Subject: six-axis heavy payload arm for our hire fleet

We rent out robot cells to car-body and appliance plants, for spot welding and for moving heavy parts. We want our own floor-mounted six-axis arm and expect to take 1,000 a year. Hired machines run two shifts, get bumped, get the wrong screws put into them, and move to a new site several times a year.

The arm must carry 210 kg, with the load's centre of gravity up to 300 mm from the middle of the tool flange, in front or to the side. It must reach at least 2.4 m from the base axis to the wrist centre, and serve stations all round the base with no dead sector. The first three joints should turn at 80 degrees a second or more, the next two at 100 and the last at 150. It must return to a taught point within 0.5 mm. The wrist goes in through door openings, so it may be at most 300 mm wide. Tools bolt to an ISO 9409-1-125-6-M10 face.

Our skids leave 0.9 by 0.7 m for the base, and our lift trucks limit the whole arm to 1.4 t. It runs on 400 V from a separate cabinet. Electrical and gear enclosures must meet IP54. With the power off, the arm must hold its load in any position. If the control fails, each of the first three joints must be brought to rest by the arm itself, at full load and top speed.

Our fitters must be able to change any motor and renew the lubricant on site, with hand tools and a hoist.

This is a middle-priced machine: cost matters, but a stopped line costs our customers more. The builder is a heavy machinery maker. It can't pay for permanent metal moulds at this volume, and it has no fitters to scrape or file large joints until they line up.

# The design

**What 210 kg does at the shoulder**

I start with the reach. The shoulder axis J2 stands 312 mm out from the base axis. The lower arm is 1,090 mm long, and the forearm 1,255 mm with a 225 mm offset. The lower arm leans at most 76 degrees forward, which gives 312 + 1,090 × sin 76° + √(1,255² + 225²) = 2,645 mm to the wrist centre. The flange is 240 mm further on and the load up to 300 mm beyond it. The load alone then puts 2,060 N × 2.9 m = 6,000 N m on J2. With the links I estimate 11,400 N m.

A 10 kW motor with 53 N m through a ratio of 240 gives 53 × 240 × 0.85 = 10,800 N m, so it couldn't even hold this pose continuously. J2 needs help. A counterweight 0.6 m behind the shoulder would need 3,200 / (9.81 × 0.6) = 540 kg to give 3,200 N m, which takes a 1,240 kg arm well past 1.4 t. Springs do it for far less. Six nested compression springs in two swinging barrels pull a 166 mm crank on the lower arm. At full reach they pull 20.5 kN on a 157 mm lever, which is 3,200 N m, and leave 8,200 for the drive. The worst pose is now 60 degrees back with the forearm over the top: 10,700 less 1,200 leaves 9,500 N m.

The elbow J3 needs 5,200 N m stretched level and has 5,600. J4 and J5 see 2,060 × 0.54 = 1,110 N m from the load against 1,430 and 1,380. J6 sees 2,060 × 0.3 = 620 against 780. J1 lifts nothing. With about 4,000 kg m² at full stretch, its limit of 5,900 N m gives 1.5 rad/s², so it reaches top speed in 0.95 seconds.

0.5 mm at 2.9 m is 0.6 arc minutes. A planetary gearbox with 3 minutes of play would let the tool move 2.5 mm. I buy two-stage cycloidal reducers instead. Their preloaded tapered rollers also carry the joint, so the lower arm can stand on one side with no second bearing.

**A wrist that goes through a door**

Motors at the wrist are the simple answer, but a 236 mm motor in line with the 86 mm J5 reducer is 322 mm before any housing. So the three wrist motors sit behind the elbow and drive three concentric tubes of 58, 38 and 22 mm through the forearm. In the wrist, mitre gears turn the drive into the tilt axis. J5's reducer lies on one side, and J6's spur pair on the other. From the round cover to the screw heads on the far side it measures 159 + 113 = 272 mm. No cable enters the wrist.

The price is more gears, but their play lies ahead of the reducers. 0.4 mm between J5's mitre gears, at a radius of 32.5 mm and through a ratio of 141, moves the load by 0.05 mm.

Hirers will use screws that are too long. J6's lip seal stands still 1 mm behind the turning tool flange, and a screw through the flange would cut it. The six M10 threads are therefore blind, 15 deep in a 20 mm flange with 2 mm of floor. A longer screw bottoms and leaves the tool loose, so the flange must be marked with the 10 to 12.5 mm allowed.

**More than a full turn at the base**

The cables must pass J1, so its reducer is hollow and its motor stands 135 mm to the side, driving an 18:90 spur pair. The harness lies once round inside the base at 170 mm radius. That is 1.1 m of cable to take ±185 degrees of twist. It then rises through a pipe of 64 mm bore.

A fixed stop can't allow a full turn. The 50 mm post under the turret, at 265 mm radius, would block 11 degrees by itself. So the post throws over a lever, which lands on one of two crush dampers 1.5 degrees past the limits. A damper takes 135 kN × 42 mm = 5.7 kJ. J1's motor could give 130 degrees a second. At only 95 I estimate 5.45 kJ for the load as far out as the wrist may carry it. A drive that still pushed at the motor's peak would add 10,900 N m × 0.2 = 2.2 kJ and overrun the damper. So J1's amplifier is set to hold it to 80 degrees a second and 20 A, which is 5,900 N m, whatever the control asks for. That leaves 5.45 × (80 / 95)² + 5.9 × 0.2 = 5.0 kJ.

J2 and J3 have solid dogs; J2's meet urethane bumpers. They hold the drives' peak torque, but can't absorb a strike at full speed.

Standing at full reach, the foot sees 11,400 + 770 kg × 9.81 × 0.312 = 13,800 N m. Spread over eight M20 bolts within the skid's area, the worst one carries about 11 kN, less its share of the arm's weight. Stops load them harder; the bolts have yet to be worked out for the dampers' force.

**Iron links that find their own place**

The links are hollow and curved. Welding them would need a jig and straightening for each, and aluminium has less than half of ductile iron's stiffness. At 1,000 a year, sand casting suits them, in ductile iron. Grey iron would do for the base but for the buttress behind J1's damper, which may see 200 MPa of that iron's 250. So the base too is of 400 MPa ductile iron, which yields before it breaks. Sand asks for 1.5 degrees of draft, cored insides and a few millimetres of stock on milled faces. The lower arm's walls are about 15 mm.

Nobody has to line up a joint by hand. A turned pilot centres each reducer and a diamond pin sets its angle. On J2's output, 18 M16 screws on a 230 circle hold 18 × 103 kN × 0.12 × 0.115 m = 25,600 N m by friction, against a peak of 16,200.

Spur gears are hobbed from 16MnCr5, hardened and honed, since the fastest reach 20 m/s. Pins, quills and shafts are turned, and covers, brackets and clamps are mostly laser-cut plate. Motors, reducers, bearings and the six mitre gears are bought. The shims behind the mitre gears are chosen at assembly.

**Putting it together and keeping it running**

The harness is one unit, clamped on both sides of J1, J2 and J3. It loops to the lower arm, runs inside it, and arches over to the elbow.

Assembly goes upward: base, J1 reducer, turret, J2, lower arm, balancer, elbow, forearm. The wrist is built on a bench and bolted on last. For the crank pin, two jack screws through the balancer's end plate take the spring load off.

Every motor comes off from outside with four screws, its pinion passing through the pilot bore. The brakes leave with their motors, so the load comes off and the arm is propped first. Reamed marks on both links of each axis restore its zero. The grease is reached through 24 plugs.

**Against the brief**

- 210 kg, 300 mm out: met standing, with J3 tightest at 5,200 of 5,600 N m; the links' 1,500 of that could be a quarter higher. J2's and J3's ratings assume a mean speed of 5 rpm; at a steady 15 rpm their reducers are rated for only 7,800 and 4,050, so a heavy, fast cycle costs life. How much depends on the hirers' cycles, which we must ask you for before release.
- Reach: met, 2,645 mm against 2,400. All round the base: met, ±185 degrees.
- Speed: met, at 80, 90, 95, 120, 120 and 190 degrees a second, against 80, 100 and 150. J3's motor then turns at 3,800 of its 4,000 rpm.
- Return within 0.5 mm: to be tested. The reducers' order must also limit their play, which it doesn't yet.
- Wrist width: met, 272 mm of 300. Tool face: met, six M10 on a 125 mm circle.
- Base area: met, about 810 by 570 mm of 900 by 700. Mass: met, 1,240 kg of 1,400. 400 V supply: met, for all six motors.
- IP54: to be tested on the connector box, motors and gear cases. The base and lower arm are open cable ducts.
- Holding without power: met. The brakes hold 16,800 N m at J2 against 9,500, 8,400 at J3 against 5,200, 2,100 at J4 and J5 against 1,110, and 1,210 at J6 against 620.
- Coming to rest after a control failure: J1 meets it by calculation, with 5.0 kJ for the damper's 5.7 even if its drive still pushes at its limit, and is to be tested. J2 and J3 miss it: their stops aren't sized for a strike at full speed and are renewed after one. J3's upper stop also stands 23 degrees past its range. Before release both joints need crush dampers just past each limit, sized for the drive pushing and the load falling, and dogs, lugs and a post that bear the dampers' force. J2's forward one must stop the arm within 9 degrees, where the balancer's spring seats would strike the bushes.
- Greasing on site: met. Motor change on site: met once the arm can be propped. Only the props then keep it from dropping. For J2's or J3's motor the service manual must therefore have the tool and load taken off, and the other of the two joints lay the forearm about level. For J2 the forearm also points the way the lower arm leans, so that the weight outdoes the balancer's springs. Two props with forked heads stand under the forearm close behind its front flange, so that the hoist is free for the motor, which weighs 44 kg at J2 and 29 kg at J3. At full reach either alone bears (11,400 − 6,000) / 1.9 m = 2.8 kN for J2 and (5,200 − 3,700) / 0.85 m = 1.8 kN for J3, and the manual must ask for 5 kN of each. Neither manual nor props exist yet. For a wrist motor, the tool comes off first.
- Two-shift life: to be tested. The outer springs bear about 810 MPa at full reach, and a cycle that uses all of J2's travel every time runs near their endurance limit. Their fatigue life in that cycle must be calculated first.
- Bumps: the sockets lie sunk in their box, but the motors' plugs and the cable loops stand free and need guards.
- Moving sites: the turret has a sling hole and the lower arm an eye; their strength isn't shown and needs a sum for the whole arm's weight.
- Price: not costed; it needs quotes for the castings and bought units. No permanent moulds and no hand-fitted large joints: met.

The crush dampers due at J2 and J3 before release aren't in the model yet: it still has the solid dogs there.

design.py (build123d, millimetres) builds the pieces and their assembly, and ends with product, the parts list, where each made piece names the folder of its shop programs. Part 1 of 5:

FILE: design.py
"""Six-axis arm for 210 kg: iron links, cycloidal reducers, twin spring balancer, shaft-driven wrist."""

import math
from functools import cache
from typing import NamedTuple

from build123d import *


class Cut(NamedTuple):
    """A machined feature. Its spots are (y, z), (x, z) or (x, y) on a face that looks along X, Y or Z."""

    kind: str  # face, pad, window, seat, back (of a flange), slot, funnel, drill, sink, countersink, ream or tap
    name: str
    way: str  # where the face looks
    level: float  # where the face lies on that axis
    spots: list
    size: float | tuple  # diameter; length and width of a pad or slot
    depth: float = 0
    over: float = 0  # metal that stands over the face
    core: float = 0  # the cast hole in a seat
    boss: float = 0  # the spigot that a seat leaves standing
    fine: float = 0  # a thread's pitch, if it isn't the coarse one
    flat: bool = False  # a tapped hole with a flat floor, where a drill's point has no room

    @property
    def pitch(self):
        return self.fine or PITCH[self.size]


class Teeth(NamedTuple):
    module: float
    count: int
    start: float
    end: float
    shift: float = 0
    backlash: float = 0.1


class Track(NamedTuple):
    """A step of a shaft with a cone that leads a seal's lip (DIN 3760) or a bore up to it from the next step."""

    d: float
    end: float


class Key(NamedTuple):
    """DIN 6885 A."""

    width: float
    height: float
    length: float
    sunk: float  # in the shaft


class Plug(NamedTuple):
    socket: float  # diameter
    size: tuple


class Spring(NamedTuple):
    outside: float
    wire: float
    coils: float  # active
    free: float


class Tube(NamedTuple):
    outside: float
    spline: int  # nominal diameter
    engaged: float  # length of the shafts' teeth
    land: tuple = ()  # diameter and length to which the wrist's end is turned


class Motor(NamedTuple):
    """Its face is z = 0, its shaft points to +Z; case, brake and cap end so far behind the face."""

    square: float
    corner: float
    flange: float
    pilot: float
    circle: float
    bolt: int
    shaft: float
    shaft_length: float
    case: float
    brake: float
    cap: float
    cap_across: float
    key: Key
    key_at: float
    shoulder: float  # where a hub stops
    draw_bolt: int  # DIN 332 thread in the shaft's end
    plug: Plug


class Reducer(NamedTuple):
    """Its output face is z = 0, and it lies toward +Z."""

    case: list  # outside, as (r, z)
    length: float
    carrier: float  # diameter
    bearing: float  # height of the main bearings' section
    sun: float  # diameter of the input gear
    cranks: float  # circle of the three crankshafts
    journal: tuple  # bore, outside and width of the input's bearings
    o_ring: tuple  # the pilot's diameter, and z
    case_cuts: list
    carrier_cuts: list
    lips: tuple = ()  # (d, z0, z1) of flanges and spigots on the carrier
    hollow: bool = False
    cover_ring: tuple = ()  # an O-ring on the case's rear spigot


def polar(radius, angle, centre=(0, 0)):
    return centre[0] + radius * math.cos(math.radians(angle)), centre[1] + radius * math.sin(math.radians(angle))


def arc(circle, angles, centre=(0, 0)):
    return [polar(circle / 2, angle, centre) for angle in angles]


def ring(circle, count, start=0, centre=(0, 0)):
    return arc(circle, [start + k * 360 / count for k in range(count)], centre)


def triples(circle, start, step):
    return arc(circle, [start + post + k * step for post in (0, 120, 240) for k in (-1, 0, 1)])


def four(u, v, centre=(0, 0)):
    return [(centre[0] + a * u, centre[1] + b * v) for a, b in ((1, 1), (-1, 1), (-1, -1), (1, -1))]


def oblong(u0, u1, v0, v1, radius=0):
    return [(u0, v0, radius), (u1, v0, radius), (u1, v1, radius), (u0, v1, radius)]


def mirrored(spots):
    return [(u, -v) for u, v in spots]


SHOULDER_OUT, SHOULDER_UP, LOWER_ARM, ELBOW_UP, FOREARM, HAND = 312, 680, 1090, 225, 1255, 240
LEAN, DROOP = 29, 82  # J2 back from upright; J5 down from straight
J1_SWING, J2_FORWARD, J2_BACK, J3_DOWN, J3_UP, J5_SWING, ROLL = 185, 76, 60, 79, 180, 125, 360
PAYLOAD = 210
YELLOW, BLACK, RED = "#a4a410 paint", "#18181a paint", "#c8202c plastic"

# Shop sizes
DRAFT, STOCK, LEAD_IN, DRILL_POINT, SEAL_CONE = 1.5, 4, 0.5, 140, 20
EDGE_BREAK = 0.3  # round the castings' milled faces, which are drawn sharp
SLIP, EASY = 0.04, 0.12  # play on the diameter: of a turned pilot, and of a large milled one
PRESS, TIGHT, KEY_FIT = 0.012, 0.035, 0.02  # interference: k5 shafts and large ball bearings' M7 seats, roller bearings' P7 seats, P9 key seats
BONDED = 0.02  # play of the small bearings' outer rings, which are set in retaining compound, so that they keep their clearance
CENTRE = [(0, 0)]
PITCH = {3: 0.5, 4: 0.7, 5: 0.8, 6: 1, 8: 1.25, 10: 1.5, 12: 1.75, 16: 2, 24: 3}
CLEAR = {3: 3.4, 4: 4.5, 5: 5.5, 6: 6.6, 8: 9, 10: 11, 12: 13.5, 16: 17.5}
HEAD = {3: 5.5, 4: 7, 5: 8.5, 6: 10, 8: 13, 10: 16, 12: 18, 16: 24}  # ISO 4762
SOCKET = {3: 2.5, 4: 3, 5: 4, 6: 5, 8: 6, 10: 8, 12: 10, 16: 14}
SINK = {5: 10, 6: 11, 8: 14, 10: 17, 12: 20, 16: 26}
CORD, CORD_GROOVE = 2, (1.6, 2.7)  # O-rings; depth and width of their grooves
KEY_5, KEY_6, KEY_10 = Key(5, 5, 14, 3), Key(6, 6, 20, 3.5), Key(10, 8, 32, 5)
GAUGE_PIN, BACK_FACING = 6, 10  # the mastering gauge's pin; the width of the cutter behind a flange
# The pilot centres a joint, and a diamond pin only clocks it: its two lands leave 0.14 each way toward the pilot
DOWEL, DOWEL_PLAY, DOWEL_LAND, DOWEL_WAIST = (8, 18), 0.06, 1.6, 6.4  # it is captive between the points of its two blind holes
PLUG_THREAD, PLUG_PITCH, PLUG_LONG = 10, 1, 8  # grease plugs, DIN 906: the taper thread draws tight in a parallel one

# Screws are of class 12.9 and go in with threadlocker, which also seals those that reach grease. Covers and flanges without
# an O-ring are set on liquid gasket, and pressed bearing rings get retaining compound. These films have no body here

# Servo motors. Their three sizes of plug don't fit each other's sockets
MAIN_PLUG, WRIST_PLUG, ENCODER_PLUG = Plug(36, (46, 70, 44)), Plug(22, (28, 44, 26)), Plug(14, (24, 36, 20))
MAIN_MOTOR = Motor(174, 51, 18, 114.3, 200, 12, 35, 50, 180, 235, 280, 112, KEY_10, 30, 8, 12, MAIN_PLUG)
SHOULDER_MOTOR = MAIN_MOTOR._replace(case=262, brake=323, cap=368)  # the same frame with a longer stack
WRIST_MOTOR = Motor(102, 8, 12, 95, 115, 8, 19, 45, 140, 182, 236, 76, KEY_6, 33, 18, 6, WRIST_PLUG)
END_WASHER = (32, 4)  # GN 184, for M6
MOTOR_PILOT, SOCKET_HIGH = 7, 8
CENTRE_BORE = {6: (6.4, 5), 12: (13, 9.5)}  # DIN 332-2: diameter and depth before the thread begins; the draw screws hold by 1.25 d beyond it

# Bolt circles of the reducers, and the dowel that clocks each case and carrier to its link
J1_CASE, J1_CLOCK, J1_OUT, J1_STEP = ring(394, 16, 11.25), 12, 282, 13
# J2's carrier is ordered with 18 M16 that lie in the arm's two open bays. Its face is dry; at 103 kN a bolt and a friction of 0.12 it holds 25,000 N m
J2_CASE, J2_BOLTS = ring(346, 24, 7.5), arc(230, [*range(60, 241, 15), *range(-54, 3, 14)])
J3_CASE, J3_OUT = ring(274, 16, 11.25), ring(180, 18)
J4_CASE, J5_CASE, WRIST_OUT = ring(210, 12, 15), ring(208, 12, 15), triples(120, 60, 18)
J6_CASE, (J6_OUT_DOWEL, *J6_OUT) = ring(154, 12, 15), ring(98, 18)
J1_DOWEL, J2_DOWEL, J3_DOWEL, J4_DOWEL, J5_DOWEL, J6_DOWEL = ((math.hypot(*bolts[0]), 0) for bolts in (J1_CASE, J2_CASE, J3_CASE, J4_CASE, J5_CASE, J6_CASE))
J2_OUT_DOWEL, J3_OUT_DOWEL, J4_OUT_DOWEL, J5_OUT_DOWEL = polar(115, 30), (-72, 0), polar(60, 0), polar(60, 120)
J2_PILOT, J2_CARRIER, J2_HEADS, J3_HEADS, J5_SPIGOT, J6_PILOT = 322, 270, 50, 61, 88, 138

# The stop posts of J1 and J3. Every stop holds its drive's peak torque, and is renewed after a strike at speed
STOP_POST, STOP_POST_BORE, STOP_CONE = [(44 - SLIP, 36), (50, 80)], [(CLEAR[12], 62), (SINK[12], 80)], (16, 25)  # the cone's length and angle


def dowel(way, level, at):
    return Cut("ream", "dowel", way, level, [at], DOWEL[0], DOWEL[1] / 2)


def grease_port(name, way, level, spots, depth):
    return Cut("tap", name, way, level, spots, PLUG_THREAD, depth, fine=PLUG_PITCH)


def zero_mark(way, level, at, depth=7):
    """Each axis has one on both its links; at the axis' zero the mastering gauge's two pins enter them"""
    return Cut("ream", "zero mark", way, level, [at], GAUGE_PIN, depth)


def post_seat(way, level, at, face):
    """For a stop post, in a boss that looks along a negative axis."""
    d, deep = STOP_POST[0][0] + SLIP, STOP_POST[0][1] + 0.5
    return [Cut("seat", "stop post face", way, level, [at], face, over=STOCK), Cut("seat", "stop post seat", way, level, [at], d, deep),
            Cut("tap", "stop screw", way, level + deep, [at], 12, 28)]


# Base
BASE_TOP, BASE_REAR, FOOT, SOLE = 253, 327, 24, 2
BASE_DRUM = [(0, SOLE), (243, SOLE), (233, 172), (229, 218, 5), (212, 224, 6), (210, BASE_TOP + STOCK), (0, BASE_TOP + STOCK)]
BASE_ROOM = [(0, -30), (211, -30), (204, 155, 40), (178, 205, 20), (178, 216, 8), (171, 226, 8), (171, 285), (0, 285)]
BASE_FOOT = [(-370, -280, 25), (318, -280, 30), (318, 280, 30), (-370, 280, 25), (-370, 195, 25), (-292, 130, 40), (-292, -130, 40), (-370, -195, 25)]
PADS, PAD = four(232, 217), 120
BASE_TOE = [(-380, 6), (-296, 25), (-380, 25)]
BASE_CHEEK = [(66, 190, 8), (160, 150, 8), (160, 216, 14), (66, 258, 8)]
FLOOR_HOLES = four(235, 233) + four(258, 192)  # for M20
FOOT_DOWELS, ZERO_AT, ZERO_POST = four(268, 245)[::2], (304, 0), (16, 148)
# J1 turns through more than a circle: the post under the turret throws a lever over, which meets a crush damper 1.5 degrees past each limit.
# The damper stops the rated load, as far out as the wrist may carry it, from top speed within 12 degrees more, and is then renewed
STOP_AT, LEVER_AT, LEVER_FACE, LEVER_TILT = (0, -265), (0, 60), 246, 20
LEVER_HALF, LEVER_LONG, LEVER_SHEET, LEVER_SLEEVE, LEVER_WASHER = 20, 232, 25, (13, 20, 26), (13, 24, 2.5)
DAMPER, DAMPER_WALL, DAMPER_STUD, DAMPER_ARM = (44, 64), 3.5, (12, 16), 185
DAMPER_TAP = Cut("tap", "damper studs", "+Z", 0, CENTRE, DAMPER_STUD[0], DAMPER_STUD[1] + 3)
LEVER_BOSS, STOP_RIB_TOP, STOP_WEB, STOP_BLEND = oblong(-25, 25, 200, LEVER_FACE + 6.5, 4), 240, 226, 10
STOP_RIB = [(40, 180, 10), (40, 288, 10), (200, 288, 10), (200, 175, 20), (165, 110, 10)]
STOP_POCKET = [(SOLE, [(96, 220), (171, 164), (171, 265), (96, 265)]), (210, [(148, 190), (167, 176), (167, 220), (148, 220)])]  # hollows it from below
DRAIN_UP, DRAIN_PIPE = 175, (17, 56)  # across flats, length
DUCT_TOP, DUCT_ROOF, DUCT_CLAMP_AT, DUCT_JAW, DUCT_SCREWS = 120, 100, 256, (-109, 21), (-102, 14)  # the harness' clamp
BASE_DUCT, BASE_RIM, BASE_TUNNEL = oblong(150, 322, -150, 150, 10), oblong(312, BASE_REAR + 5, -157, 157, 6), oblong(-120, 120, 22, DUCT_ROOF, 15)
DUCT_BLEND = [(225, DUCT_TOP - 1), (264, DUCT_TOP - 1), (237, DUCT_TOP + 1, 25), (233, DUCT_TOP + 32), (225, DUCT_TOP + 32)]
BOX_WIDE, BOX_HIGH, BOX_DEEP, BOX_UP = 300, 122, 111, 65
BOX_SCREWS, BASE_EARTH = four(45, 134), (0, -132)  # up and sideways from the middle of the box
BASE_CUTS = [
    Cut("seat", "floor pads", "-Z", 0, PADS, PAD + 6, over=STOCK),
    Cut("seat", "reducer face", "+Z", BASE_TOP, CENTRE, 446, over=STOCK, core=340),
    Cut("seat", "reducer pilot", "+Z", BASE_TOP, CENTRE, 350 + EASY + SLIP, 38, core=340),
    Cut("tap", "reducer bolts", "+Z", BASE_TOP, J1_CASE, 12, 22),
    Cut("sink", "washer seats", "+Z", FOOT, FLOOR_HOLES, 44, 2),
    Cut("drill", "floor bolts", "+Z", FOOT - 2, FLOOR_HOLES, 22, FOOT - 2),
    dowel("+Z", BASE_TOP, J1_DOWEL),
    Cut("ream", "floor pins", "+Z", FOOT, FOOT_DOWELS, 12, FOOT + 2),
    zero_mark("+Z", ZERO_POST[1], ZERO_AT),
    Cut("sink", "clamp screw heads", "+Z", DUCT_TOP, [(DUCT_CLAMP_AT, y) for y in DUCT_SCREWS], SINK[8], 7, over=3),
    Cut("drill", "clamp screws", "+Z", DUCT_TOP - 7, [(DUCT_CLAMP_AT, y) for y in DUCT_SCREWS], CLEAR[6], 14),
    Cut("seat", "lever face", "+Y", LEVER_FACE, [LEVER_AT], 66, over=6.5),
    Cut("tap", "lever screw", "+Y", LEVER_FACE, [LEVER_AT], 12, 25),
    Cut("drill", "drain pipe hole", "+X", 234, [(0, DRAIN_UP)], 25, 52),
    Cut("pad", "box face", "+X", BASE_REAR, [(0, 65)], (364, 140), over=6),
    Cut("tap", "box and earth screws", "+X", BASE_REAR, [(side, BOX_UP + up) for up, side in (*BOX_SCREWS, BASE_EARTH)], 6, 13),
]

# Connector box: x up, z from its rear edge toward the base. Its panel lies so deep that no socket stands out
BOX_WALL, PANEL_OUT, PANEL_IN, PANEL_STOCK, GLAND_SHEET, GLAND_SLEEVE = 6, 30, 42, 2, 5, (6.2, 10, 4)  # the sleeves let the rubber be squeezed by a fifth
BOX_RIM, PANEL_LAND, BOSS_TOP = BOX_DEEP - GLAND_SLEEVE[2], (106, 284), PANEL_IN + 6
POWER_AT, POWER_CUT_OUT, POWER_SCREWS, POWER_FLANGE = (16, -48), (35, 112), (16, 65), (43, 140, 4)  # size 24 B bulkhead housing
SIGNAL_AT, SIGNAL_CUT_OUT, SIGNAL_SCREWS, SIGNAL_FLANGE = (-32, -80), 20, (9.9, 9.9), (26, 26, 3)  # M23 flange socket
BATTERY_AT, BATTERY_CUT_OUT, BATTERY_SCREWS, BATTERY_FLANGE = (0, 82), (76, 76), (44, 30), (98, 88, 4)
GASKET, GASKET_GROOVE = 1.5, 1.2  # under each flange
BOARD_AT, BOARD, BOARD_SCREWS, BOARD_PLUGS = (-25, -4), (80, 44, 1.6), (36, 18), 30
BOARD_BOSSES, BOX_EARTH, LUG = four(*BOARD_SCREWS[::-1], BOARD_AT), (-32, -112), (6.4, 14, 1, 16)  # hole, ring, thickness, to the barrel
SOCKET_DEEP, BATTERY_OUT, BATTERY_LID, CELL, CELLS = 50, PANEL_OUT - 12, 3, (34.2, 61.5), four(18, 18)  # IEC LR20
BATTERY_CUTS = [Cut("sink", "", "-Z", BATTERY_OUT, CELLS, CELL[0] + 0.4, CELL[1]), Cut("tap", "", "-Z", BATTERY_OUT, CENTRE, 4, 12)]
PANEL_SCREWS = four(*POWER_SCREWS, POWER_AT) + four(*BATTERY_SCREWS, BATTERY_AT)
PANEL_WINDOWS = [(POWER_AT, POWER_CUT_OUT), (BATTERY_AT, BATTERY_CUT_OUT)]
BOX_CUTS = [
    Cut("pad", "panel", "-Z", PANEL_OUT, CENTRE, PANEL_LAND, over=PANEL_STOCK),
    *[Cut("window", "socket and battery windows", "-Z", PANEL_OUT, [at], size, PANEL_IN - PANEL_OUT + 1) for at, size in PANEL_WINDOWS],
    Cut("drill", "signal socket", "-Z", PANEL_OUT, [SIGNAL_AT], SIGNAL_CUT_OUT, 13),
    Cut("tap", "signal socket screws", "-Z", PANEL_OUT, four(*SIGNAL_SCREWS, SIGNAL_AT), 3, 7),
    Cut("tap", "panel screws", "-Z", PANEL_OUT, PANEL_SCREWS, 4, 7.5),
    Cut("face", "rim", "+Z", BOX_RIM, CENTRE, (150, 330), over=3),
    Cut("drill", "box screws", "+Z", BOX_RIM, BOX_SCREWS, CLEAR[6], BOX_RIM - PANEL_OUT + 1),
    Cut("tap", "board screws", "+Z", BOSS_TOP, BOARD_BOSSES, 3, 7),
    Cut("tap", "earth screw", "+Z", BOSS_TOP, [BOX_EARTH], 6, 11),
]

# Harness. It is one unit from the sockets' inserts to the motors' plugs, clamped on both sides of J1, J2 and J3
# The rubber pieces are slit from each hole to their edge, and open round it
TRUNKS, SHOULDER_LEAD, POWER_LEAD, WRIST_LEAD, SIGNAL_LEAD, PINCH = (20, 12), 18, 12, 9, 6, 0.6  # diameters, and how much smaller a hole is that grips one
RISERS = [  # each cable's diameter, and where it lies at its socket, in the gland plate, in the duct's clamp and in the J1 pipe
    (POWER_LEAD, (22, -28), (11, -27), -26, (21, 6)),
    (SIGNAL_LEAD, (-26, -76), (-8, -74), -76, (-2, 1)),
    (SHOULDER_LEAD, (12, -4), (7, -3), -4, (1, 19)),
    (SIGNAL_LEAD, (-33, -73), (-21, -66), -66, (-18, 11)),
    (TRUNKS[0], (16, -56), (8, -52), -48, (10, -14)),
    (TRUNKS[1], (-33, -83), (-18, -88), -90, (-16, -8)),
]
GLAND_HOLES = [(GLAND_SLEEVE[1] - PINCH / 2, [*BOX_SCREWS, BASE_EARTH]), *[(d - PINCH, [at]) for d, _, at, *_ in RISERS]]
PLUG_HOLES = [(d - PINCH, [at]) for d, *_, at in RISERS]
PIPE_RUBBER, PIPE_PLUGS = (71, 5), 3
BASE_LOOP = 170  # radius of the turn that the cables make in the base: 1.1 m of each takes J1's twist, 170 degrees a metre
JAW, CLAMP_HOLES, CLAMP_PITCH = (64, 17, 20), (8, -12), 50
DUCT_JAW_HIGH = DUCT_ROOF - BOX_UP
DUCT_JAW_CUTS = [Cut("drill", "screws", "+Y", 0, [(y, JAW[2] / 2) for y in DUCT_SCREWS], CLEAR[6], DUCT_JAW_HIGH + 1)]
DUCT_STRAP_CUTS = [Cut("tap", "screws", "+Y", 0, DUCT_JAW_CUTS[0].spots, 6, 15)]
PORT_JAW = [(JAW[0] / 2, 0, 2), (-JAW[0] / 2, 0, 2), (-JAW[0] / 2, -22, 6), (-11, -40, 10), (-11, -72, 8), (11, -72, 8), (11, -40, 10), (JAW[0] / 2, -22, 6)]
PORT_FEET, PORT_PAD = (46, 63), (37, 72, 11)  # behind the cables: the jaw's two screws; where its pad begins and ends, and half its width
PORT_JAW_CUTS = [Cut("tap", "clamp screws", "+Y", 0, ring(CLAMP_PITCH, 2, 0, (0, JAW[2] / 2)), 6, 15),
                 Cut("drill", "foot screws", "+Z", JAW[2], [(0, -back) for back in PORT_FEET], CLEAR[6], JAW[2] + 1)]
JAW_CUTS = [Cut("drill", "screws", "-Y", 0, ring(CLAMP_PITCH, 2, 0, (0, JAW[2] / 2)), CLEAR[6], JAW[1] + 1)]

# Turret
DECK_UNDER, DECK_TOP, CROWN, PEDESTAL_AT = 297, 358, 378, (0, 135)
DECK = [(0, DECK_UNDER - STOCK), (171, DECK_UNDER - STOCK), (176, 298), (316, 298), (315, 313, 4), (292, 315, 8), (290, DECK_TOP, 8), (209, DECK_TOP, 8), (205, CROWN + 2, 8), (0, CROWN + 2)]
DECK_NOSE = [(-200, -190, 20), (-200, 170, 20), (-323, 75, 30), (-323, -100, 30)]
DECK_SIDES = [oblong(-152, 134, -347, -215, 12), oblong(-152, 134, 215, 320, 12)]
DECK_NOTCHES = [oblong(-72, 52, -370, -296, 10), oblong(-72, 52, 296, 350, 10)]
DECK_POCKETS, DECK_CEILING, GEAR_CEILING = (174, 272, 8), 338, 346  # inner and outer radius, count
DECK_RIBS = [(350, [(-249, -154), (-274, -136), (-298, -118), (-249, 132), (-274, 113), (-298, 94)]), (324, arc(596, (-27, -38)))]  # top, places
STOP_BOSS = 46
SHOULDER_AT = (-SHOULDER_OUT, SHOULDER_UP)
CHEEK_FACE, CHEEK_NEAR, CHEEK_MID, CHEEK_FAR, CHEEK_FLOOR, CHEEK_BACK, J2_MOTOR_FACE, BRACKET_FACE = -70, -66, -40, 36, 34, 56, 82, 40
CHEEK_DRUM = [(0, CHEEK_FACE - STOCK), (184, CHEEK_FACE - STOCK), (186, CHEEK_MID), (184, CHEEK_FAR + 1, 12), (152, CHEEK_FAR + 1), (146, CHEEK_BACK, 12), (0, CHEEK_BACK)]
CHEEK_LEG = [(-312, 340, 10), (-110, 340, 10), (-110, 610, 40), (-200, 680, 10), (-450, 640, 10), (-462, 556, 10), (-435, 521, 60), (-342, 356, 20)]
CHEEK_HOLLOW = [(-322, 382, 20), (-148, 402, 20), (-138, 575, 12), (-235, 500, 80), (-330, 486, 80), (-398, 516, 12)]  # the leg is a closed box
CHEEK_CORE_HOLE, CHEEK_RIM = oblong(-222, -176, 420, 484, 22), [(-430, 530, 2), (-335, 362, 2), (-314, 362, 2), (-326, 369, 10), (-419, 536, 2)]
CHEEK_FOOT, CHEEK_HEEL = (DECK_TOP - 1, -312, -170), -170  # the deck's level, and from where to where the leg blends into it; where it stands on the crown
CHEEK_BLEND, HEEL_BLEND = 16, 25  # the heel's blend runs round the leg's rear corners and across its back
CHEEK_DIMPLE = [(-296, 493, 6), (-250, 461, 22), (-158, 510, 22), (-152, 562, 6), (-235, 503, 60)]
CHEEK_BOSSES = [((-288, 407), 36), ((-231, 445), 12), ((-192, 467), 13)]
CHEEK_ROOM = [(0, -110), (157, -110), (157, -52), (164, -48), (164, -3), (161, 0), (135, 0), (130, 5), (130, CHEEK_FLOOR - 5), (125, CHEEK_FLOOR), (53, CHEEK_FLOOR), (53, 120), (0, 120)]
FRONT_STOP, REAR_STOP, LUG_FAR = 198, -4, 3  # angles of the lugs' faces about J2
BUMPER, BUMPER_OUT, BUMPER_Y = (56, 16), 217, -31  # the dogs touch them 2 degrees past the limits
BUMPER_TAP = Cut("tap", "bumper studs", "+Z", 0, CENTRE, 8, 15)
FRONT_LUG = [(*polar(170, FRONT_STOP, SHOULDER_AT), 6), (*polar(252, FRONT_STOP, SHOULDER_AT), 10), (-532, 566, 24), (-425, 528, 6)]
REAR_LUG = [(*polar(170, REAR_STOP, SHOULDER_AT), 6), (*polar(244, REAR_STOP, SHOULDER_AT), 6), (-70, 620, 20), (-128, 560, 8), (-142, 620, 8)]
MARK_TAB, MARK_PAD, MARK_Y, SLING_HOLE = oblong(-538, -480, 662, 722, 8), oblong(-531, -505, 673, 709, 2), 18, (-497, 588)
BRACKET_SCREWS = arc(334, (13, 28), SHOULDER_AT)
TRUNNION_AT, BALANCER_Y, POST_GAP, POST = (270, 654), -225, 94, 36
POST_HEAD = [(276, 362, 8), (276, 500, 80), (345, 652, 66), (316, 706, 20), (316, 731, 6), (222, 731, 70)]
OUTER_POST, INNER_POST = [(-16, 326, 6), (153, 326, 30), *POST_HEAD], [(70, 340, 6), (215, 340, 30), *POST_HEAD]
POST_FLOOR = [(70, 336, 4), (190, 336, 30), (272, 358, 4), (272, 380, 4), (180, 360, 30), (70, 354, 4)]
POST_FACES = (("-Y", BALANCER_Y - POST_GAP - POST), ("+Y", BALANCER_Y + POST_GAP + POST))
J1_BOLTS, PEDESTAL_CIRCLE, PIPE_SCREWS = triples(J1_OUT, J1_CLOCK, J1_STEP), 80, ring(90, 4, 45)
J1_GREASE, J2_GREASE = [(0, -88), (80, 40)], ring(226, 2, 270, SHOULDER_AT)  # J1 is filled and vented here, and drains through the base
TURRET_CUTS = [
    Cut("seat", "carrier face", "-Z", DECK_UNDER, CENTRE, 356, over=STOCK, core=226),
    Cut("seat", "carrier pilot", "-Z", DECK_UNDER, CENTRE, 246, 6, core=226),
    Cut("sink", "carrier bolt heads", "+Z", CROWN + 2, J1_BOLTS, SINK[16], 18, over=3),
    Cut("drill", "carrier bolts", "-Z", DECK_UNDER, J1_BOLTS, CLEAR[16], 70),
    dowel("-Z", DECK_UNDER, polar(J1_OUT / 2, J1_CLOCK - 60)),
    zero_mark("-Z", DECK[3][1], ZERO_AT, 18),
    *post_seat("-Z", DECK_UNDER, STOP_AT, 2 * STOP_BOSS + 6),
    Cut("seat", "pipe seat", "+Z", CROWN + 2, CENTRE, 102, 2, core=66),
    Cut("seat", "pipe bore", "+Z", CROWN, CENTRE, 76, 34, core=66),
    Cut("tap", "pipe screws", "+Z", CROWN, PIPE_SCREWS, 5, 10),
    Cut("seat", "pedestal seat", "+Z", CROWN + 2, [PEDESTAL_AT], 104, 2, core=56),
    Cut("seat", "pedestal pilot", "+Z", CROWN, [PEDESTAL_AT], 66, 6, core=56),
    Cut("tap", "pedestal bolts", "+Z", CROWN, ring(PEDESTAL_CIRCLE, 4, 45, PEDESTAL_AT), 10, 18),
    grease_port("J1 grease", "+Z", CROWN + 2, J1_GREASE, 38),
    Cut("seat", "J2 reducer face", "-Y", CHEEK_FACE, [SHOULDER_AT], 374, over=STOCK, core=312),
    Cut("seat", "J2 reducer pilot", "-Y", CHEEK_FACE, [SHOULDER_AT], J2_PILOT + EASY + SLIP, 23, core=312),
    Cut("tap", "J2 reducer bolts", "-Y", CHEEK_FACE, [(u - SHOULDER_OUT, v + SHOULDER_UP) for u, v in J2_CASE], 12, 24),
    dowel("-Y", CHEEK_FACE, polar(J2_DOWEL[0], 0, SHOULDER_AT)),
    zero_mark("-X", MARK_TAB[0][0], (MARK_Y, SHOULDER_UP)),
    Cut("drill", "sling hole", "-Y", CHEEK_NEAR + 3, [SLING_HOLE], 25, LUG_FAR - CHEEK_NEAR),
    Cut("tap", "dress clamp hole", *POST_FACES[0], [(167, 537)], 12, 20),
    Cut("tap", "dress clamp screws", *POST_FACES[0], [(143, 537), (191, 537)], 6, 10),
    Cut("pad", "transport pad", "+Y", 317, [(93, 328), (-112, 328)], (110, 90), over=4),
    Cut("pad", "J2 motor face", "+Y", J2_MOTOR_FACE, [SHOULDER_AT], (240, 240), over=STOCK),
    Cut("seat", "J2 motor pilot", "+Y", J2_MOTOR_FACE, [SHOULDER_AT], MAIN_MOTOR.pilot, 8, core=104),
    Cut("tap", "J2 motor bolts", "+Y", J2_MOTOR_FACE, ring(MAIN_MOTOR.circle, 4, 45, SHOULDER_AT), 12, 21),
    Cut("seat", "cable bracket pad", "+Y", BRACKET_FACE, BRACKET_SCREWS, 34, over=STOCK),
    Cut("tap", "cable bracket screws", "+Y", BRACKET_FACE, BRACKET_SCREWS, 8, 17),
    grease_port("J2 grease inlet and outlet", "+Y", CHEEK_BACK, J2_GREASE, 26),
    *[Cut("seat", "trunnion bearing seat", way, level, [TRUNNION_AT], 90 - TIGHT, 30, core=78) for way, level in POST_FACES],
]
CABLE_BRACKET = [(-157, 700, 6), (-24, 700, 6), (-24, 816, 4), (-82, 816, 4), (-82, 779, 4), (-184, 775, 6)]
CLAMP_AT, CLAMP_ANGLE, BRACKET_SHEET = (-92, 750), 23, 6
CLAMP_SCREWS = ring(CLAMP_PITCH, 2, CLAMP_ANGLE, CLAMP_AT)
BRACKET_HOLES, BRACKET_CUTS = [(CLEAR[8], BRACKET_SCREWS)], [Cut("tap", "clamp screws", "+Z", BRACKET_SHEET, CLAMP_SCREWS, 6, BRACKET_SHEET + 2)]

# J1 drive but for the pedestal
PEDESTAL_HIGH, PEDESTAL_FLANGE, PEDESTAL_BORE, PINION_ROOM, PINION_BEARING = 125, 18, 48, 55, (50, 58, 22)
PEDESTAL_GREASE = (("+X", 50.5, 98), ("-X", -51, 78))  # inlet and outlet of the grease room over the needle bearing, whose seal is at its lower end
PEDESTAL = [(0, 10), (68, 10), (66, 30, 4), (52, 44, 12), (49, PEDESTAL_HIGH + 8), (0, PEDESTAL_HIGH + 8)]
PEDESTAL_CUTS = [
    Cut("face", "motor face", "-Z", 0, CENTRE, (230, 200), over=STOCK),
    Cut("seat", "motor pilot", "-Z", 0, CENTRE, MAIN_MOTOR.pilot, 8, core=PEDESTAL_BORE),
    Cut("sink", "pinion room", "-Z", 8, CENTRE, PINION_ROOM, 59, core=PEDESTAL_BORE),
    Cut("tap", "motor bolts", "-Z", 0, ring(MAIN_MOTOR.circle, 4, 45), 12, PEDESTAL_FLANGE + 4),
    Cut("sink", "bolt heads", "-Z", 8, ring(PEDESTAL_CIRCLE, 4, 45), SINK[10], 12),
    Cut("drill", "bolts", "-Z", 20, ring(PEDESTAL_CIRCLE, 4, 45), CLEAR[10], PEDESTAL_HIGH - 19),
    Cut("seat", "spigot end", "+Z", PEDESTAL_HIGH + 5, CENTRE, 104, over=STOCK, core=PEDESTAL_BORE),
    Cut("seat", "foot and spigot", "+Z", PEDESTAL_HIGH, CENTRE, 110, over=5, boss=66 - SLIP),
    Cut("seat", "needle bearing seat", "+Z", PEDESTAL_HIGH + 5, CENTRE, PINION_BEARING[1] - TIGHT, PINION_BEARING[2], core=PEDESTAL_BORE),
    Cut("sink", "pinion room", "+Z", PEDESTAL_HIGH + 5 - PINION_BEARING[2], CENTRE, PINION_ROOM, 42, core=PEDESTAL_BORE),
    *[grease_port("needle bearing grease", way, level, [(0, z)], 27) for way, level, z in PEDESTAL_GREASE],
]
J1_PINION, J1_PINION_TEETH = [(51, 62), (50 - SLIP, 140), (36, 164), (49.8, 192)], Teeth(2.5, 18, 164, 192)  # the tips pass through the needle bearing
J1_PINION_BORE = [(35, 36), (44, 42), (CLEAR[12], 177), (SINK[12], 192)]
CENTRE_GEAR, CENTRE_GEAR_BORE, CENTRE_GEAR_TEETH, CENTRE_GEAR_UP = [(230, 24)], [(110, 3), (84, 24)], Teeth(2.5, 90, 0, 24), 305
CENTRE_GEAR_SCREWS = ring(97, 6)
J1_SLEEVE_UP = CENTRE_GEAR_UP + CENTRE_GEAR_BORE[0][1] - DECK_UNDER
J1_INPUT_CUTS = [Cut("tap", "", "-Z", -J1_SLEEVE_UP, CENTRE_GEAR_SCREWS, 6, 12)]
INPUT_GEAR, INPUT_GEAR_BORE, HUB_FROM = [(50, 47), (32, 72)], [(35, 42), (CLEAR[12], 72)], MAIN_MOTOR.shoulder
CENTRE_GEAR_CUTS = [Cut("drill", "screws", "+Z", 24, CENTRE_GEAR_SCREWS, CLEAR[6], 22)]
PIPE = [(101, 8), Track(76 - SLIP, 205), Track(75, 235), (70.5, 236)]  # the seal's track is induction-hardened, and ground with the shank
PIPE_BORE, PIPE_FLARE = [(70, PIPE_PLUGS * PIPE_RUBBER[1]), (64, 236)], [(32, 228), (32.5, 233), (33.5, 236)]
PIPE_CUTS = [Cut("drill", "screws", "-Z", 0, PIPE_SCREWS, CLEAR[5], 9)]

# Lower arm: x from J2 to J3, y forward, z outward from the robot's middle plane
ARM_SKIRT, ARM_IN, ARM_ROOT_FACE, ARM_HEAD_IN, ARM_PARTING, ARM_FLOOR = 131, 140, 150, 176, 184, 186
ARM_HEAD_FACE, ARM_HEAD_FLOOR, ARM_HEAD_OUT, ARM_OUT, ARM_EAR, ARM_WALL = 219, 246, 268, 300, 306, 15
ARM_OUTLINE = [(-186, 186, 185), (-186, -186, 185), (60, -186, 150), (172, -104, 200), (268, -60, 120), (712, -54, 500), (826, -72, 400), (951, -110, 200), (1060, -150, 140),
               (1240, -150, 148), (1240, 157, 148), (855, 165, 200), (720, 142, 200), (330, 152, 120), (271, 177, 40)]
ARM_SIDE = [(-200, ARM_IN), (800, ARM_IN, 150), (915, ARM_HEAD_IN, 40), (1300, ARM_HEAD_IN), (1300, ARM_HEAD_OUT), (1055, ARM_HEAD_OUT, 40), (985, ARM_OUT, 40), (-200, ARM_OUT)]
ARM_ROOM = [(102, 164, 14), (108, 50, 20), (158, 30, 20), (165, -40, 14), (280, -44, 100), (712, -38, 500), (826, -56, 300), (940, -90, 14), (940, 147, 14), (855, 149, 200),
            (720, 126, 200), (326, 136, 120), (268, 161, 30)]
ARM_ROOM_SIDE = [(90, ARM_FLOOR), (190, ARM_FLOOR, 30), (230, ARM_IN + ARM_WALL, 30), (797, ARM_IN + ARM_WALL, 130), (912, ARM_HEAD_IN + ARM_WALL, 50), (950, ARM_HEAD_IN + ARM_WALL), (950, ARM_OUT), (90, ARM_OUT)]
ARM_BAY = [(73, 162, 18), (-75, 164, 130), (-150, 70, 10), (-260, 70, 10), (-260, -230, 10), (-40, -230, 10), (-30, -66, 8), (-66, -40, 50), (-66, 64, 62), (84, 66, 18)]
ARM_KIDNEY = [(142, 26, 24), (74, 24, 40), (54, -38, 40), (36, -104, 26), (96, -116, 36), (142, -44, 80)]
ARM_WINDOW = oblong(192, 356, 6, 112, 36)
ARM_CUP = [(1020, 132, 70), (956, 88, 50), (963, -72, 50), (1045, -132, 110), (1220, -132, 124), (1220, 132, 124)]
ARM_LAND = [(1175, 100, 6), (1135, 44, 40), (1142, -32, 40), (1186, -92, 6), (1226, -40, 40), (1226, 44, 40)]
ARM_LEDGE = [(1102, 138, 6), (1064, 75, 30), (1033, 63, 30), (1010, 33, 30), (982, -4, 20), (950, -4, 6), (948, 100, 6), (1010, 140, 6)]
ARM_STUDS = [(1196, 82), (1190, -76)]
ARM_CRANK = [(-34, -62, 8), (-42, -112, 40), (-74, -192, 56), (10, -246, 70), (96, -206, 60), (122, -140, 8), (38, -126, 20)]
ARM_SLOT, SLOT_FROM, SLOT_TO = [(-110, -50, 10), (20, -52, 30), (120, -70, 40), (186, -84, 8), (186, -280, 10), (-110, -280, 10)], 192, 258
ARM_EYE, EYE_AT = [(1104, 130, 6), (1240, 236, 25), (1198, 70, 6)], (1200, 175)
ARM_LUGS = [(oblong(1215, 1268, -20, 31, 6), 258), (oblong(1072, 1100, 140, 182, 6), 225)]
J2_DOGS = [(26, 6), (-28, -8)], (192, 256), 4  # the angles and radii between which they stand, and their ends
J3_DOGS = [(138.5, 154), (-157, -172)], (196, 236), 126  # the elbow's post meets them 2 degrees below J3's range and 23 above it
ARM_BARS = [oblong(160, 184, 14, 102, 5), oblong(270, 356, -31, -8, 5)]
ARM_ROOT_ROOM = [(0, 98), (168, 98), (166, ARM_ROOT_FACE - STOCK, 2), (43, ARM_ROOT_FACE - STOCK), (40, 282, 14), (0, 282)]
ARM_HEAD_ROOM = [(0, 145), (133, 145), (131, ARM_HEAD_FACE - STOCK), (0, ARM_HEAD_FACE - STOCK)]
COVER_AT, COVER, COVER_SHEET, COVER_SCREWS = (630, 12), (136, 92, 20), 5, (56, 34)
COVER_WINDOW = [(*at, 20) for at in four(48, 28, COVER_AT)]
ARM_COVER = [(*at, COVER[2]) for at in four(COVER[0] / 2, COVER[1] / 2)]
ARM_COVER_CUTS = [Cut("countersink", "screws", "+Z", COVER_SHEET, four(*COVER_SCREWS), 5, COVER_SHEET + 1)]
ARM_PORTS, PORT, PORT_FACE = [(410, 45), (640, 30)], 60, 134
CRANK, CRANK_ANGLE = 166, -75
CRANK_AT, HEAD_AT, J3_GREASE = polar(CRANK, CRANK_ANGLE), (LOWER_ARM, 0), (1107, -48)
CRANK_HOLES = [*ring(74, 2, -45, CRANK_AT), polar(42, 187, CRANK_AT)]
J2_BOLT_SUNK = 11
J3_ZERO = 171  # the marks' distance from the axis
J3_BOLTS = [(u + LOWER_ARM, v) for u, v in J3_OUT]
ARM_CUTS = [
    Cut("seat", "J2 face", "-Z", ARM_ROOT_FACE - STOCK, CENTRE, J2_CARRIER, STOCK, core=84),
    Cut("seat", "J3 face", "-Z", ARM_HEAD_FACE - STOCK, [HEAD_AT], 216, STOCK),
    Cut("drill", "J2 bolts", "-Z", ARM_ROOT_FACE, J2_BOLTS, CLEAR[16], 27),
    Cut("drill", "J3 bolts", "-Z", ARM_HEAD_FACE, J3_BOLTS, CLEAR[12], 17),
    Cut("seat", "grommet bores", "-Z", ARM_IN, ARM_PORTS, PORT, ARM_WALL + 1, core=PORT - 8),
    Cut("pad", "clamp pads", "-Z", PORT_FACE, [(x - sum(PORT_FEET) / 2, y) for x, y in ARM_PORTS], (50, 36), over=3),
    Cut("tap", "clamp feet", "-Z", PORT_FACE, [(x - back, y) for x, y in ARM_PORTS for back in PORT_FEET], 6, 12),
    dowel("-Z", ARM_ROOT_FACE, J2_OUT_DOWEL),
    dowel("-Z", ARM_HEAD_FACE, polar(J3_OUT_DOWEL[0], 0, HEAD_AT)),
    zero_mark("+Y", ARM_OUTLINE[0][1], (0, ARM_HEAD_IN)),
    zero_mark("+Z", ARM_LUGS[1][1], (LOWER_ARM, J3_ZERO), 49),
    Cut("sink", "J2 bolt heads", "+Z", ARM_FLOOR, J2_BOLTS, SINK[16], J2_BOLT_SUNK, over=4),
    Cut("sink", "J3 bolt heads", "+Z", ARM_HEAD_FLOOR, J3_BOLTS, SINK[12], 12, over=8),
    grease_port("J3 grease outlet", "+Z", ARM_HEAD_FLOOR + 6, [J3_GREASE], 37),
    Cut("drill", "lifting eye", "+Z", 214, [EYE_AT], 25, 38),
    Cut("seat", "crank pin head", "+Z", ARM_EAR, [CRANK_AT], 60, 8),
    Cut("ream", "crank pin bore", "+Z", ARM_EAR - 8, [CRANK_AT], 48, 125),
    Cut("tap", "crank pin screw", "+Z", ARM_EAR - 134, [CRANK_AT], 12, 19),
    Cut("tap", "puller holes", "+Z", ARM_EAR, CRANK_HOLES, 6, 12),
    Cut("pad", "cover seat", "+Z", ARM_OUT + 2, [COVER_AT], (200, 140), over=3),
    Cut("tap", "cover screws", "+Z", ARM_OUT + 2, four(*COVER_SCREWS, COVER_AT), 5, 10),
]

# Balancer: x back along the rods from the trunnion axis
BARREL_UP, BARREL_FRONT, BARREL_FLOOR, BARREL_REAR, TRUNNION_FACE = 73, -283, -259, 145, 88
BARRELS = [(0, BARREL_UP), (0, -BARREL_UP)]
BARREL = [(0, -288), (34, -286), (37, -281), (74, -279, 22), (74, -202, 20), (70, -190, 20), (70, BARREL_REAR + 3), (0, BARREL_REAR + 5)]
BARREL_BORE, SPRING_STEP, BUSH_SEAT = 128, 4, 48  # each spring stands in a step of its own, in the floor and on the seat
BARREL_ROOM = [(0, -340), (20, -340), (20, BARREL_FLOOR - 2 * SPRING_STEP), (33.5, BARREL_FLOOR - 2 * SPRING_STEP), (33.5, BARREL_FLOOR - SPRING_STEP), (46.5, BARREL_FLOOR - SPRING_STEP),
               (46.5, BARREL_FLOOR), (62, BARREL_FLOOR), (BARREL_BORE / 2, BARREL_FLOOR + 20), (BARREL_BORE / 2, 220), (0, 220)]
BARREL_LUGS = [(oblong(114, 151, z - 17, z + 17, 7), 88) for z in (BARREL_UP, -BARREL_UP)] + [(oblong(92, 151, z - 14, z + 14, 7), 60) for z in (132, -132)]
BARREL_BOSSES = [((0, 0), 44, TRUNNION_FACE + 3), ((-225, 0), 16, 62), ((76, -124), 16, 62), ((78, 0), 14, 55)]
END_SCREWS, END_SHEET = four(74, BARREL_UP) + four(46, 131), 12
END_PLATE = [(58, 147, 14), (-58, 147, 14), (-89, 90, 14), (-89, -90, 14), (-58, -147, 14), (58, -147, 14), (89, -90, 14), (89, 90, 14)]
# With these plugs out, two M10x1 jack screws push the rods forward until the crank pin slides in or out free of load
END_PLATE_CUTS = [Cut("countersink", "screws", "+Z", END_SHEET, END_SCREWS, 10, END_SHEET + 1), grease_port("jack and grease holes", "+Z", END_SHEET, BARRELS, END_SHEET + 3)]
BALANCER_CUTS = [
    *[cut for way, side in (("+Y", 1), ("-Y", -1)) for cut in (
        Cut("seat", "trunnion face", way, side * TRUNNION_FACE, CENTRE, 92, over=3, core=30),
        Cut("seat", "trunnion bore", way, side * TRUNNION_FACE, CENTRE, 40, 30),
        Cut("tap", "trunnion screw", way, side * (TRUNNION_FACE - 30), CENTRE, 12, 25))],
    Cut("face", "end face", "+X", BARREL_REAR, CENTRE, (220, 340), over=6),
    Cut("tap", "end plate screws", "+X", BARREL_REAR, END_SCREWS, 10, 18),
    Cut("seat", "bush faces", "-X", BARREL_FRONT, BARRELS, 78, over=5, core=40),
    Cut("seat", "bush bores", "-X", BARREL_FRONT, BARRELS, BUSH_SEAT, 17, core=40),
]
YOKE_HALF, YOKE_BACK, YOKE_BEARING = 27, 100, (48, 62, 22)  # x from the crank pin
YOKE = [(-45, 45, 44), (-45, -45, 44), (53, -45, 7), (53, -92, 7), (YOKE_BACK + 3, -92, 5), (YOKE_BACK + 3, 92, 5), (53, 92, 7), (53, 45, 7)]
YOKE_CUTS = [
    Cut("seat", "bearing seat", "-Y", -YOKE_HALF, CENTRE, 62 - TIGHT, YOKE_HALF + YOKE_BEARING[2], core=52),
    Cut("face", "rod face", "+X", YOKE_BACK, CENTRE, (90, 270), over=STOCK),
    Cut("tap", "rods", "+X", YOKE_BACK, BARRELS, 24, 35),
]
ROD_THREAD, ROD_LONG, ROD_END = 30, 427, 32
ROD = [(24, ROD_THREAD - 6), (19.5, ROD_THREAD), (32, ROD_THREAD + ROD_LONG), (19.5, ROD_THREAD + ROD_LONG + 6), (24, ROD_THREAD + ROD_LONG + ROD_END)]
ROD_CUTS = [Cut("drill", "tommy hole", "+X", 16, [(0, 410)], 8, 33)]
WIPER = (32, 40, 5)
BUSH = [(54, 30), (BUSH_SEAT + 0.06, 46), (46, 200)]  # its tail guides the inner spring
BUSH_BORE = [WIPER[1:], (32.12, 15), (35, 21), (32.12, 110), (33, 200)]  # pressing closes it by 0.05

BUSH_CUTS = [grease_port("grease inlet", "-Y", -BUSH[0][0] / 2, [(0, 18)], 14)]
SPRING_SEAT = [(47, 22 - 2 * SPRING_STEP), (69, 22 - SPRING_STEP), (94, 22), (116, ROD_END)]  # screwed to the rod's shoulder while a press holds the springs
SPRING_SEAT_CUTS = [Cut("tap", "rod thread", "+Z", ROD_END, CENTRE, 24, ROD_END + 7), Cut("drill", "pin spanner holes", "+Z", ROD_END, ring(37, 2), 6, 8)]
# The six springs pull 4 kN at dead centre and 20.5 kN at full reach. There they bear 810 MPa with Wahl's factor, and a move from upright to
# 60 degrees forward changes that by 450. They are of chrome-silicon wire, shot-peened, pre-set and greased, with ground ends; the middle one is left-handed
OUTER_SPRING, MIDDLE_SPRING, INNER_SPRING = Spring(121, 13, 10.5, 450), Spring(90, 10, 14.25, 420), Spring(63, 7, 21.25, 450)
PIN_AT = polar(CRANK, 90 - LEAN + CRANK_ANGLE, SHOULDER_AT)
PIN_AWAY = math.dist(PIN_AT, TRUNNION_AT)
BALANCER_TILT = math.degrees(math.asin((TRUNNION_AT[1] - PIN_AT[1]) / PIN_AWAY))
SEAT_X = YOKE_BACK + ROD_LONG + SPRING_SEAT[-2][1] - PIN_AWAY
SPRING_FITTED = SEAT_X - BARREL_FLOOR
TRUNNION_PIN, TRUNNION_PIN_BORE, TRUNNION_PROUD = [(70, 5), (58, 6), (50 - SLIP, 46), (40 - SLIP, 74)], [(SINK[12], 13), (CLEAR[12], 74)], 4
CRANK_PIN, CRANK_PIN_BORE = [(58, 8), (48 - SLIP, 132)], [(SINK[12], 10), (CLEAR[12], 132)]

# Elbow housing: from J3, with the forearm toward -X
CASE_FRONT, CASE_REAR, CASE_LOW_REAR, DRUM_FACE, J3_MOTOR_FACE, NECK_NEAR, NECK_FAR = -231, -113, -82, -130, -20, -106, 80
FOREARM_AXIS = (0, ELBOW_UP)
J4_MOTOR_AT, J5_MOTOR_AT, J6_MOTOR_AT = polar(100, 123, FOREARM_AXIS), polar(100, 57, FOREARM_AXIS), polar(42, 270, FOREARM_AXIS)
GEAR_CASE = [(0, CASE_FRONT - 1), (124, CASE_FRONT - 1), (124, -150, 40), (88, -120, 16), (0, -117)]
GEAR_ROOM = [(0, -290), (66, -290), (66, -212), (92, -208, 8), (92, -160, 20), (68, -129), (0, -129)]
WHEEL_BOSS, WHEEL_ROOM = [(0, -125), (31, -125), (31, -93, 4), (0, -92)], [(0, -135), (23, -135), (23, -102), (0, -102)]
PINION_POCKET, WHEEL_POCKET = (92, 68), (50, 29)  # milled from the faces that centre the gears
MOTOR_BLOCK, MOTOR_BLOCK_HALF, LOW_BLOCK, LOW_BLOCK_HALF = oblong(-230, -107, 252, 367, 8), 114, oblong(-190, -77, 127, 238, 8), 53
CASE_PANEL, CASE_STEP, CASE_BOSS, CASE_BOSS_FACE = oblong(-221, -155, 282, 349, 5), oblong(-134, -95, 240, 380), (-174, 140), -118
ELBOW_DRUM = [(0, DRUM_FACE - STOCK), (161, DRUM_FACE - STOCK), (163.5, -56, 12), (0, -56)]
DRUM_ROOM = [(0, -170), (121, -170), (121, -114), (128, -110), (128, -73, 4), (53, -73), (53, 20), (0, 20)]
ELBOW_NECK = [(-226, 200, 10), (-226, 106, 16), (-250, 80, 16), (-254, 12, 14), (-110, -112, 10), (-102, 200, 10)]
NECK_STEP, NECK_STEP_FACE = [(-262, 71), (-140, 37), (-90, -125), (-262, -10)], -102
NECK_ROOM = [(-213, 108, 12), (-233, 72, 14), (-236, 20, 14), (-142, -60, 10), (-142, 30, 40), (-120, 85, 30), (-120, 108, 12)]
ELBOW_LUGS = [[(110, 108, 5), (208, 108, 5), (208, 78, 5), (130, 54, 5)], [(130, -60, 5), (157, -72, 5), (139, -106, 5), (112, -92, 5)]]
JUNCTION_SCREWS, JUNCTION_SHEET, CASE_GREASE = [(-121, 30), (-243, 30), (-114, 100), (-117, -50)], 3, (-150, 310)
JUNCTION_PLATE = [(-218, 126, 10), (-251, 76, 14), (-251, 14, 14), (-108, -104, 8), (-104, 126, 8)]
# Each trunk parts into its four leads in a heat-shrink boot, which a clip holds under one of the plate's screws
BOOT, BOOT_FINGERS, FINGER, BOOT_CLIP = [(0, -50), (13, -50), (13, -28, 6), (21, -14, 6), (21, 14, 1), (0, 14)], ring(24, 4, 45), (15, 34), (41.4, 1, 15, 36)  # bore, band, width, to its screw
ELBOW_CLAMP_AT, ELBOW_CLAMP_FACE = (123, -20), 150  # a post holds the trunks out, so that their loop passes over the J3 motor's end
ELBOW_CUTS = [
    Cut("seat", "reducer face", "-Y", DRUM_FACE, CENTRE, 330, over=STOCK + 1, core=240),
    Cut("seat", "reducer pilot", "-Y", DRUM_FACE, CENTRE, 250, 21, core=240),
    Cut("tap", "reducer bolts", "-Y", DRUM_FACE, J3_CASE, 12, 25),
    dowel("-Y", DRUM_FACE, J3_DOWEL),
    zero_mark("-Y", NECK_STEP_FACE, (-J3_ZERO, 0)),
    *post_seat("-Y", CASE_BOSS_FACE, CASE_BOSS, 62),
    Cut("pad", "J3 motor face", "+Y", J3_MOTOR_FACE, CENTRE, (194, 194), over=STOCK),
    Cut("seat", "J3 motor pilot", "+Y", J3_MOTOR_FACE, CENTRE, MAIN_MOTOR.pilot, 8, core=104),
    Cut("tap", "J3 motor bolts", "+Y", J3_MOTOR_FACE, ring(MAIN_MOTOR.circle, 4, 45), 12, 21),
    Cut("pad", "junction plate face", "+Y", NECK_FAR, [(-180, -10)], (200, 280), over=3),
    Cut("tap", "junction plate screws", "+Y", NECK_FAR, JUNCTION_SCREWS, 5, 11),
    Cut("pad", "clamp pad", "+Y", ELBOW_CLAMP_FACE, [polar(sum(PORT_FEET) / 2, 90, ELBOW_CLAMP_AT)], (36, 50), over=3),
    Cut("tap", "clamp feet", "+Y", ELBOW_CLAMP_FACE, [polar(back, 90, ELBOW_CLAMP_AT) for back in PORT_FEET], 6, 12),
    grease_port("gear case grease inlet", "+Y", MOTOR_BLOCK_HALF, [CASE_GREASE], 22),
    grease_port("gear case grease outlet", "+Y", GEAR_CASE[1][0], [(-185, ELBOW_UP)], 36),
    grease_port("J3 grease inlet", "+Y", ELBOW_DRUM[2][1], [(0, -112)], 21),
    Cut("seat", "forearm face", "-X", CASE_FRONT, [FOREARM_AXIS], 252, over=6, core=130),
    Cut("seat", "forearm pilot", "-X", CASE_FRONT, [FOREARM_AXIS], 140, 22, core=130),
    Cut("sink", "J6 wheel pocket", "-X", GEAR_ROOM[-1][1], [FOREARM_AXIS], *WHEEL_POCKET),
    Cut("tap", "forearm bolts", "-X", CASE_FRONT, ring(210, 12, 15, FOREARM_AXIS), 12, 24),
    dowel("-X", CASE_FRONT, polar(J4_DOWEL[0], 90, FOREARM_AXIS)),
    Cut("pad", "upper motor face", "+X", CASE_REAR, [(0, 325)], (310, 136), over=6),
    Cut("face", "lower motor face", "+X", CASE_LOW_REAR, [J6_MOTOR_AT], (107, 113), over=5),
    *[cut for level, at in ((CASE_REAR, J4_MOTOR_AT), (CASE_REAR, J5_MOTOR_AT), (CASE_LOW_REAR, J6_MOTOR_AT)) for cut in (
        Cut("seat", "wrist motor pilot", "+X", level, [at], WRIST_MOTOR.pilot, 8, core=86),
        Cut("tap", "wrist motor bolts", "+X", level, ring(WRIST_MOTOR.circle, 4, 45, at), 8, 15))],
    Cut("sink", "pinion pockets", "+X", CASE_REAR - 8, [J4_MOTOR_AT, J5_MOTOR_AT], *PINION_POCKET, core=86),
    Cut("tap", "equipment holes", "+Z", 365, [(-212, y) for y in (-85, -55, 55, 85)], 10, 15, over=2),
]

# Forearm: z forward from the elbow's face
COLLAR_AT = 318  # from the wrist's centre
FOREARM_LONG = FOREARM + CASE_FRONT - COLLAR_AT
FOREARM_SKIN = [(0, -19), (74, -19), (74, -1), (123, -1), (123, 37, 3), (92, 41, 12), (72, 62, 40), (72, FOREARM_LONG - 40, 30), (94, FOREARM_LONG - 21, 8),
                (117, FOREARM_LONG - 18, 2), (117, FOREARM_LONG + 1), (0, FOREARM_LONG + 1)]
BULKHEAD, TUBE_SEAL, SEAL_RING = FOREARM_LONG - 70, (60, 80, 8), (55, 60, 25)  # they close the J4 reducer's grease room
GEAR_SEAL_AT = 68  # a second such seal closes the elbow's gear room; a plug under the dry length between the two shows a leak
FOREARM_ROOM = [(0, -90), (36, -90), (36, 84, 4), (61, 104, 20), (61, BULKHEAD - 14, 6), (33, BULKHEAD - 14), (33, BULKHEAD), (61, BULKHEAD, 4), (61, FOREARM_LONG + 80), (0, FOREARM_LONG + 80)]
FOREARM_PADS, FOREARM_PAD_TOP = [(y, 191.5 + 170 * k) for k in range(3) for y in (-22.5, 22.5)], 73
FOREARM_BOLTS, ELBOW_SEAT, COLLAR_SEAT = ring(210, 12, 15), 35, 16  # the flanges' thickness under the bolts' heads
FOREARM_CUTS = [
    Cut("seat", "spigot end", "-Z", -18, CENTRE, 152, over=6, core=76),
    Cut("seat", "spigot", "-Z", 0, CENTRE, 182, over=18, boss=140 - EASY),
    Cut("seat", "rear bearing seat", "-Z", -18, CENTRE, 100 - PRESS, 18, core=72),
    Cut("sink", "relief", "-Z", 0, CENTRE, 88, 51, core=72),
    Cut("seat", "front bearing seat", "-Z", 51, CENTRE, 85 + BONDED, 16, core=72),
    Cut("seat", "gear seal seat", "-Z", GEAR_SEAL_AT - 1, CENTRE, TUBE_SEAL[1], TUBE_SEAL[2] + 1, core=72),
    Cut("seat", "elbow face", "-Z", 0, CENTRE, 252, over=6, boss=176),
    Cut("drill", "elbow bolts", "-Z", 0, FOREARM_BOLTS, CLEAR[12], ELBOW_SEAT + 1),
    dowel("-Z", 0, J4_DOWEL),
    Cut("seat", "collar face", "+Z", FOREARM_LONG, CENTRE, 240, over=6, core=122),
    Cut("seat", "collar pilot", "+Z", FOREARM_LONG, CENTRE, 186 + SLIP, 9, core=122),
    Cut("seat", "seal seat", "+Z", BULKHEAD, CENTRE, TUBE_SEAL[1], TUBE_SEAL[2] + 1, core=66),
    Cut("drill", "collar bolts", "+Z", FOREARM_LONG, J4_CASE, CLEAR[8], COLLAR_SEAT + 1),
    dowel("+Z", FOREARM_LONG, J4_DOWEL),
    Cut("back", "elbow bolt heads", "-Z", 0, CENTRE, 252, ELBOW_SEAT, boss=189),
    Cut("back", "collar bolt heads", "+Z", FOREARM_LONG, CENTRE, 240, COLLAR_SEAT, boss=194),
    grease_port("J4 grease inlet", "+Y", 72, [(0, BULKHEAD + 10)], 15),
    grease_port("leak grease drain", "-X", -72, [(0, BULKHEAD - 32)], 15),
    Cut("tap", "equipment holes", "+X", FOREARM_PAD_TOP, FOREARM_PADS, 10, 15),
]

# Gears in the elbow and tubes in the forearm: z forward
# All spur teeth are honed after hardening, to ISO 1328 class 5, as they reach 20 m/s for the moments of top speed
PINION, PINION_BORE, PINION_TEETH = [(84, 22), (40, 50)], [(19, 50)], Teeth(2, 40, 0, 22)
J6_PINION, J6_PINION_BORE, J6_PINION_TEETH = [(30, 3), (46, 27.3)], [(19, 27.3)], Teeth(2, 21, 3, 27.3)
J6_WHEEL, J6_WHEEL_BORE, J6_TEETH = [(46, 24)], [(15 - PRESS, 24)], Teeth(2, 21, 0, 24)
TUBE_TEETH = Teeth(2, 60, 0, 20)
J4_GEAR_X, J5_GEAR_X, J6_GEAR_X, PINION_FROM = -160, -132, -103, WRIST_MOTOR.shoulder
# Each tube floats on an involute spline at both ends (ISO 53 profile), packed with moly paste behind an O-ring. J6's flanks bear the most: 12 MPa at peak.
# The wrist's shafts enter the flared tubes one after another, innermost first
J4_TUBE, J5_TUBE, J6_TUBE = Tube(58, 50, 14, (SEAL_RING[0] - BONDED, 72)), Tube(38, 32, 18), Tube(22, 15, 22)
SPLINE_PILOT, SPLINE_NECK, SPLINE_RELIEF, SPLINE_MODULE, SPLINE_PLAY = 14, 12, 4, 0.8, 0.06
SPLINE_CORD, SPLINE_GROOVE, SPLINE_RING_AT = 1.5, (1.15, 2.1), 9
TUBE_GAP, TUBE_FLARE = 0.5, 5


def splined(steps, tube):
    """A shaft with the end that enters a tube: a pilot with the O-ring's groove, the hob's run-out, and the blank for the teeth."""
    d, start, (deep, wide) = tube.spline, steps[-1][1], SPLINE_GROOVE
    groove, teeth = start + SPLINE_RING_AT, start + SPLINE_PILOT + SPLINE_NECK
    return [*steps, (d - SLIP, groove - wide / 2), (d - 2 * deep, groove + wide / 2), (d - SLIP, start + SPLINE_PILOT), (d - 4, teeth), (d - 0.2, teeth + tube.engaged)]


def entry(tube):
    """The length of that end."""
    return SPLINE_PILOT + SPLINE_NECK + tube.engaged


def pilot_from(steps, tube):
    return steps[-1][1] - entry(tube)
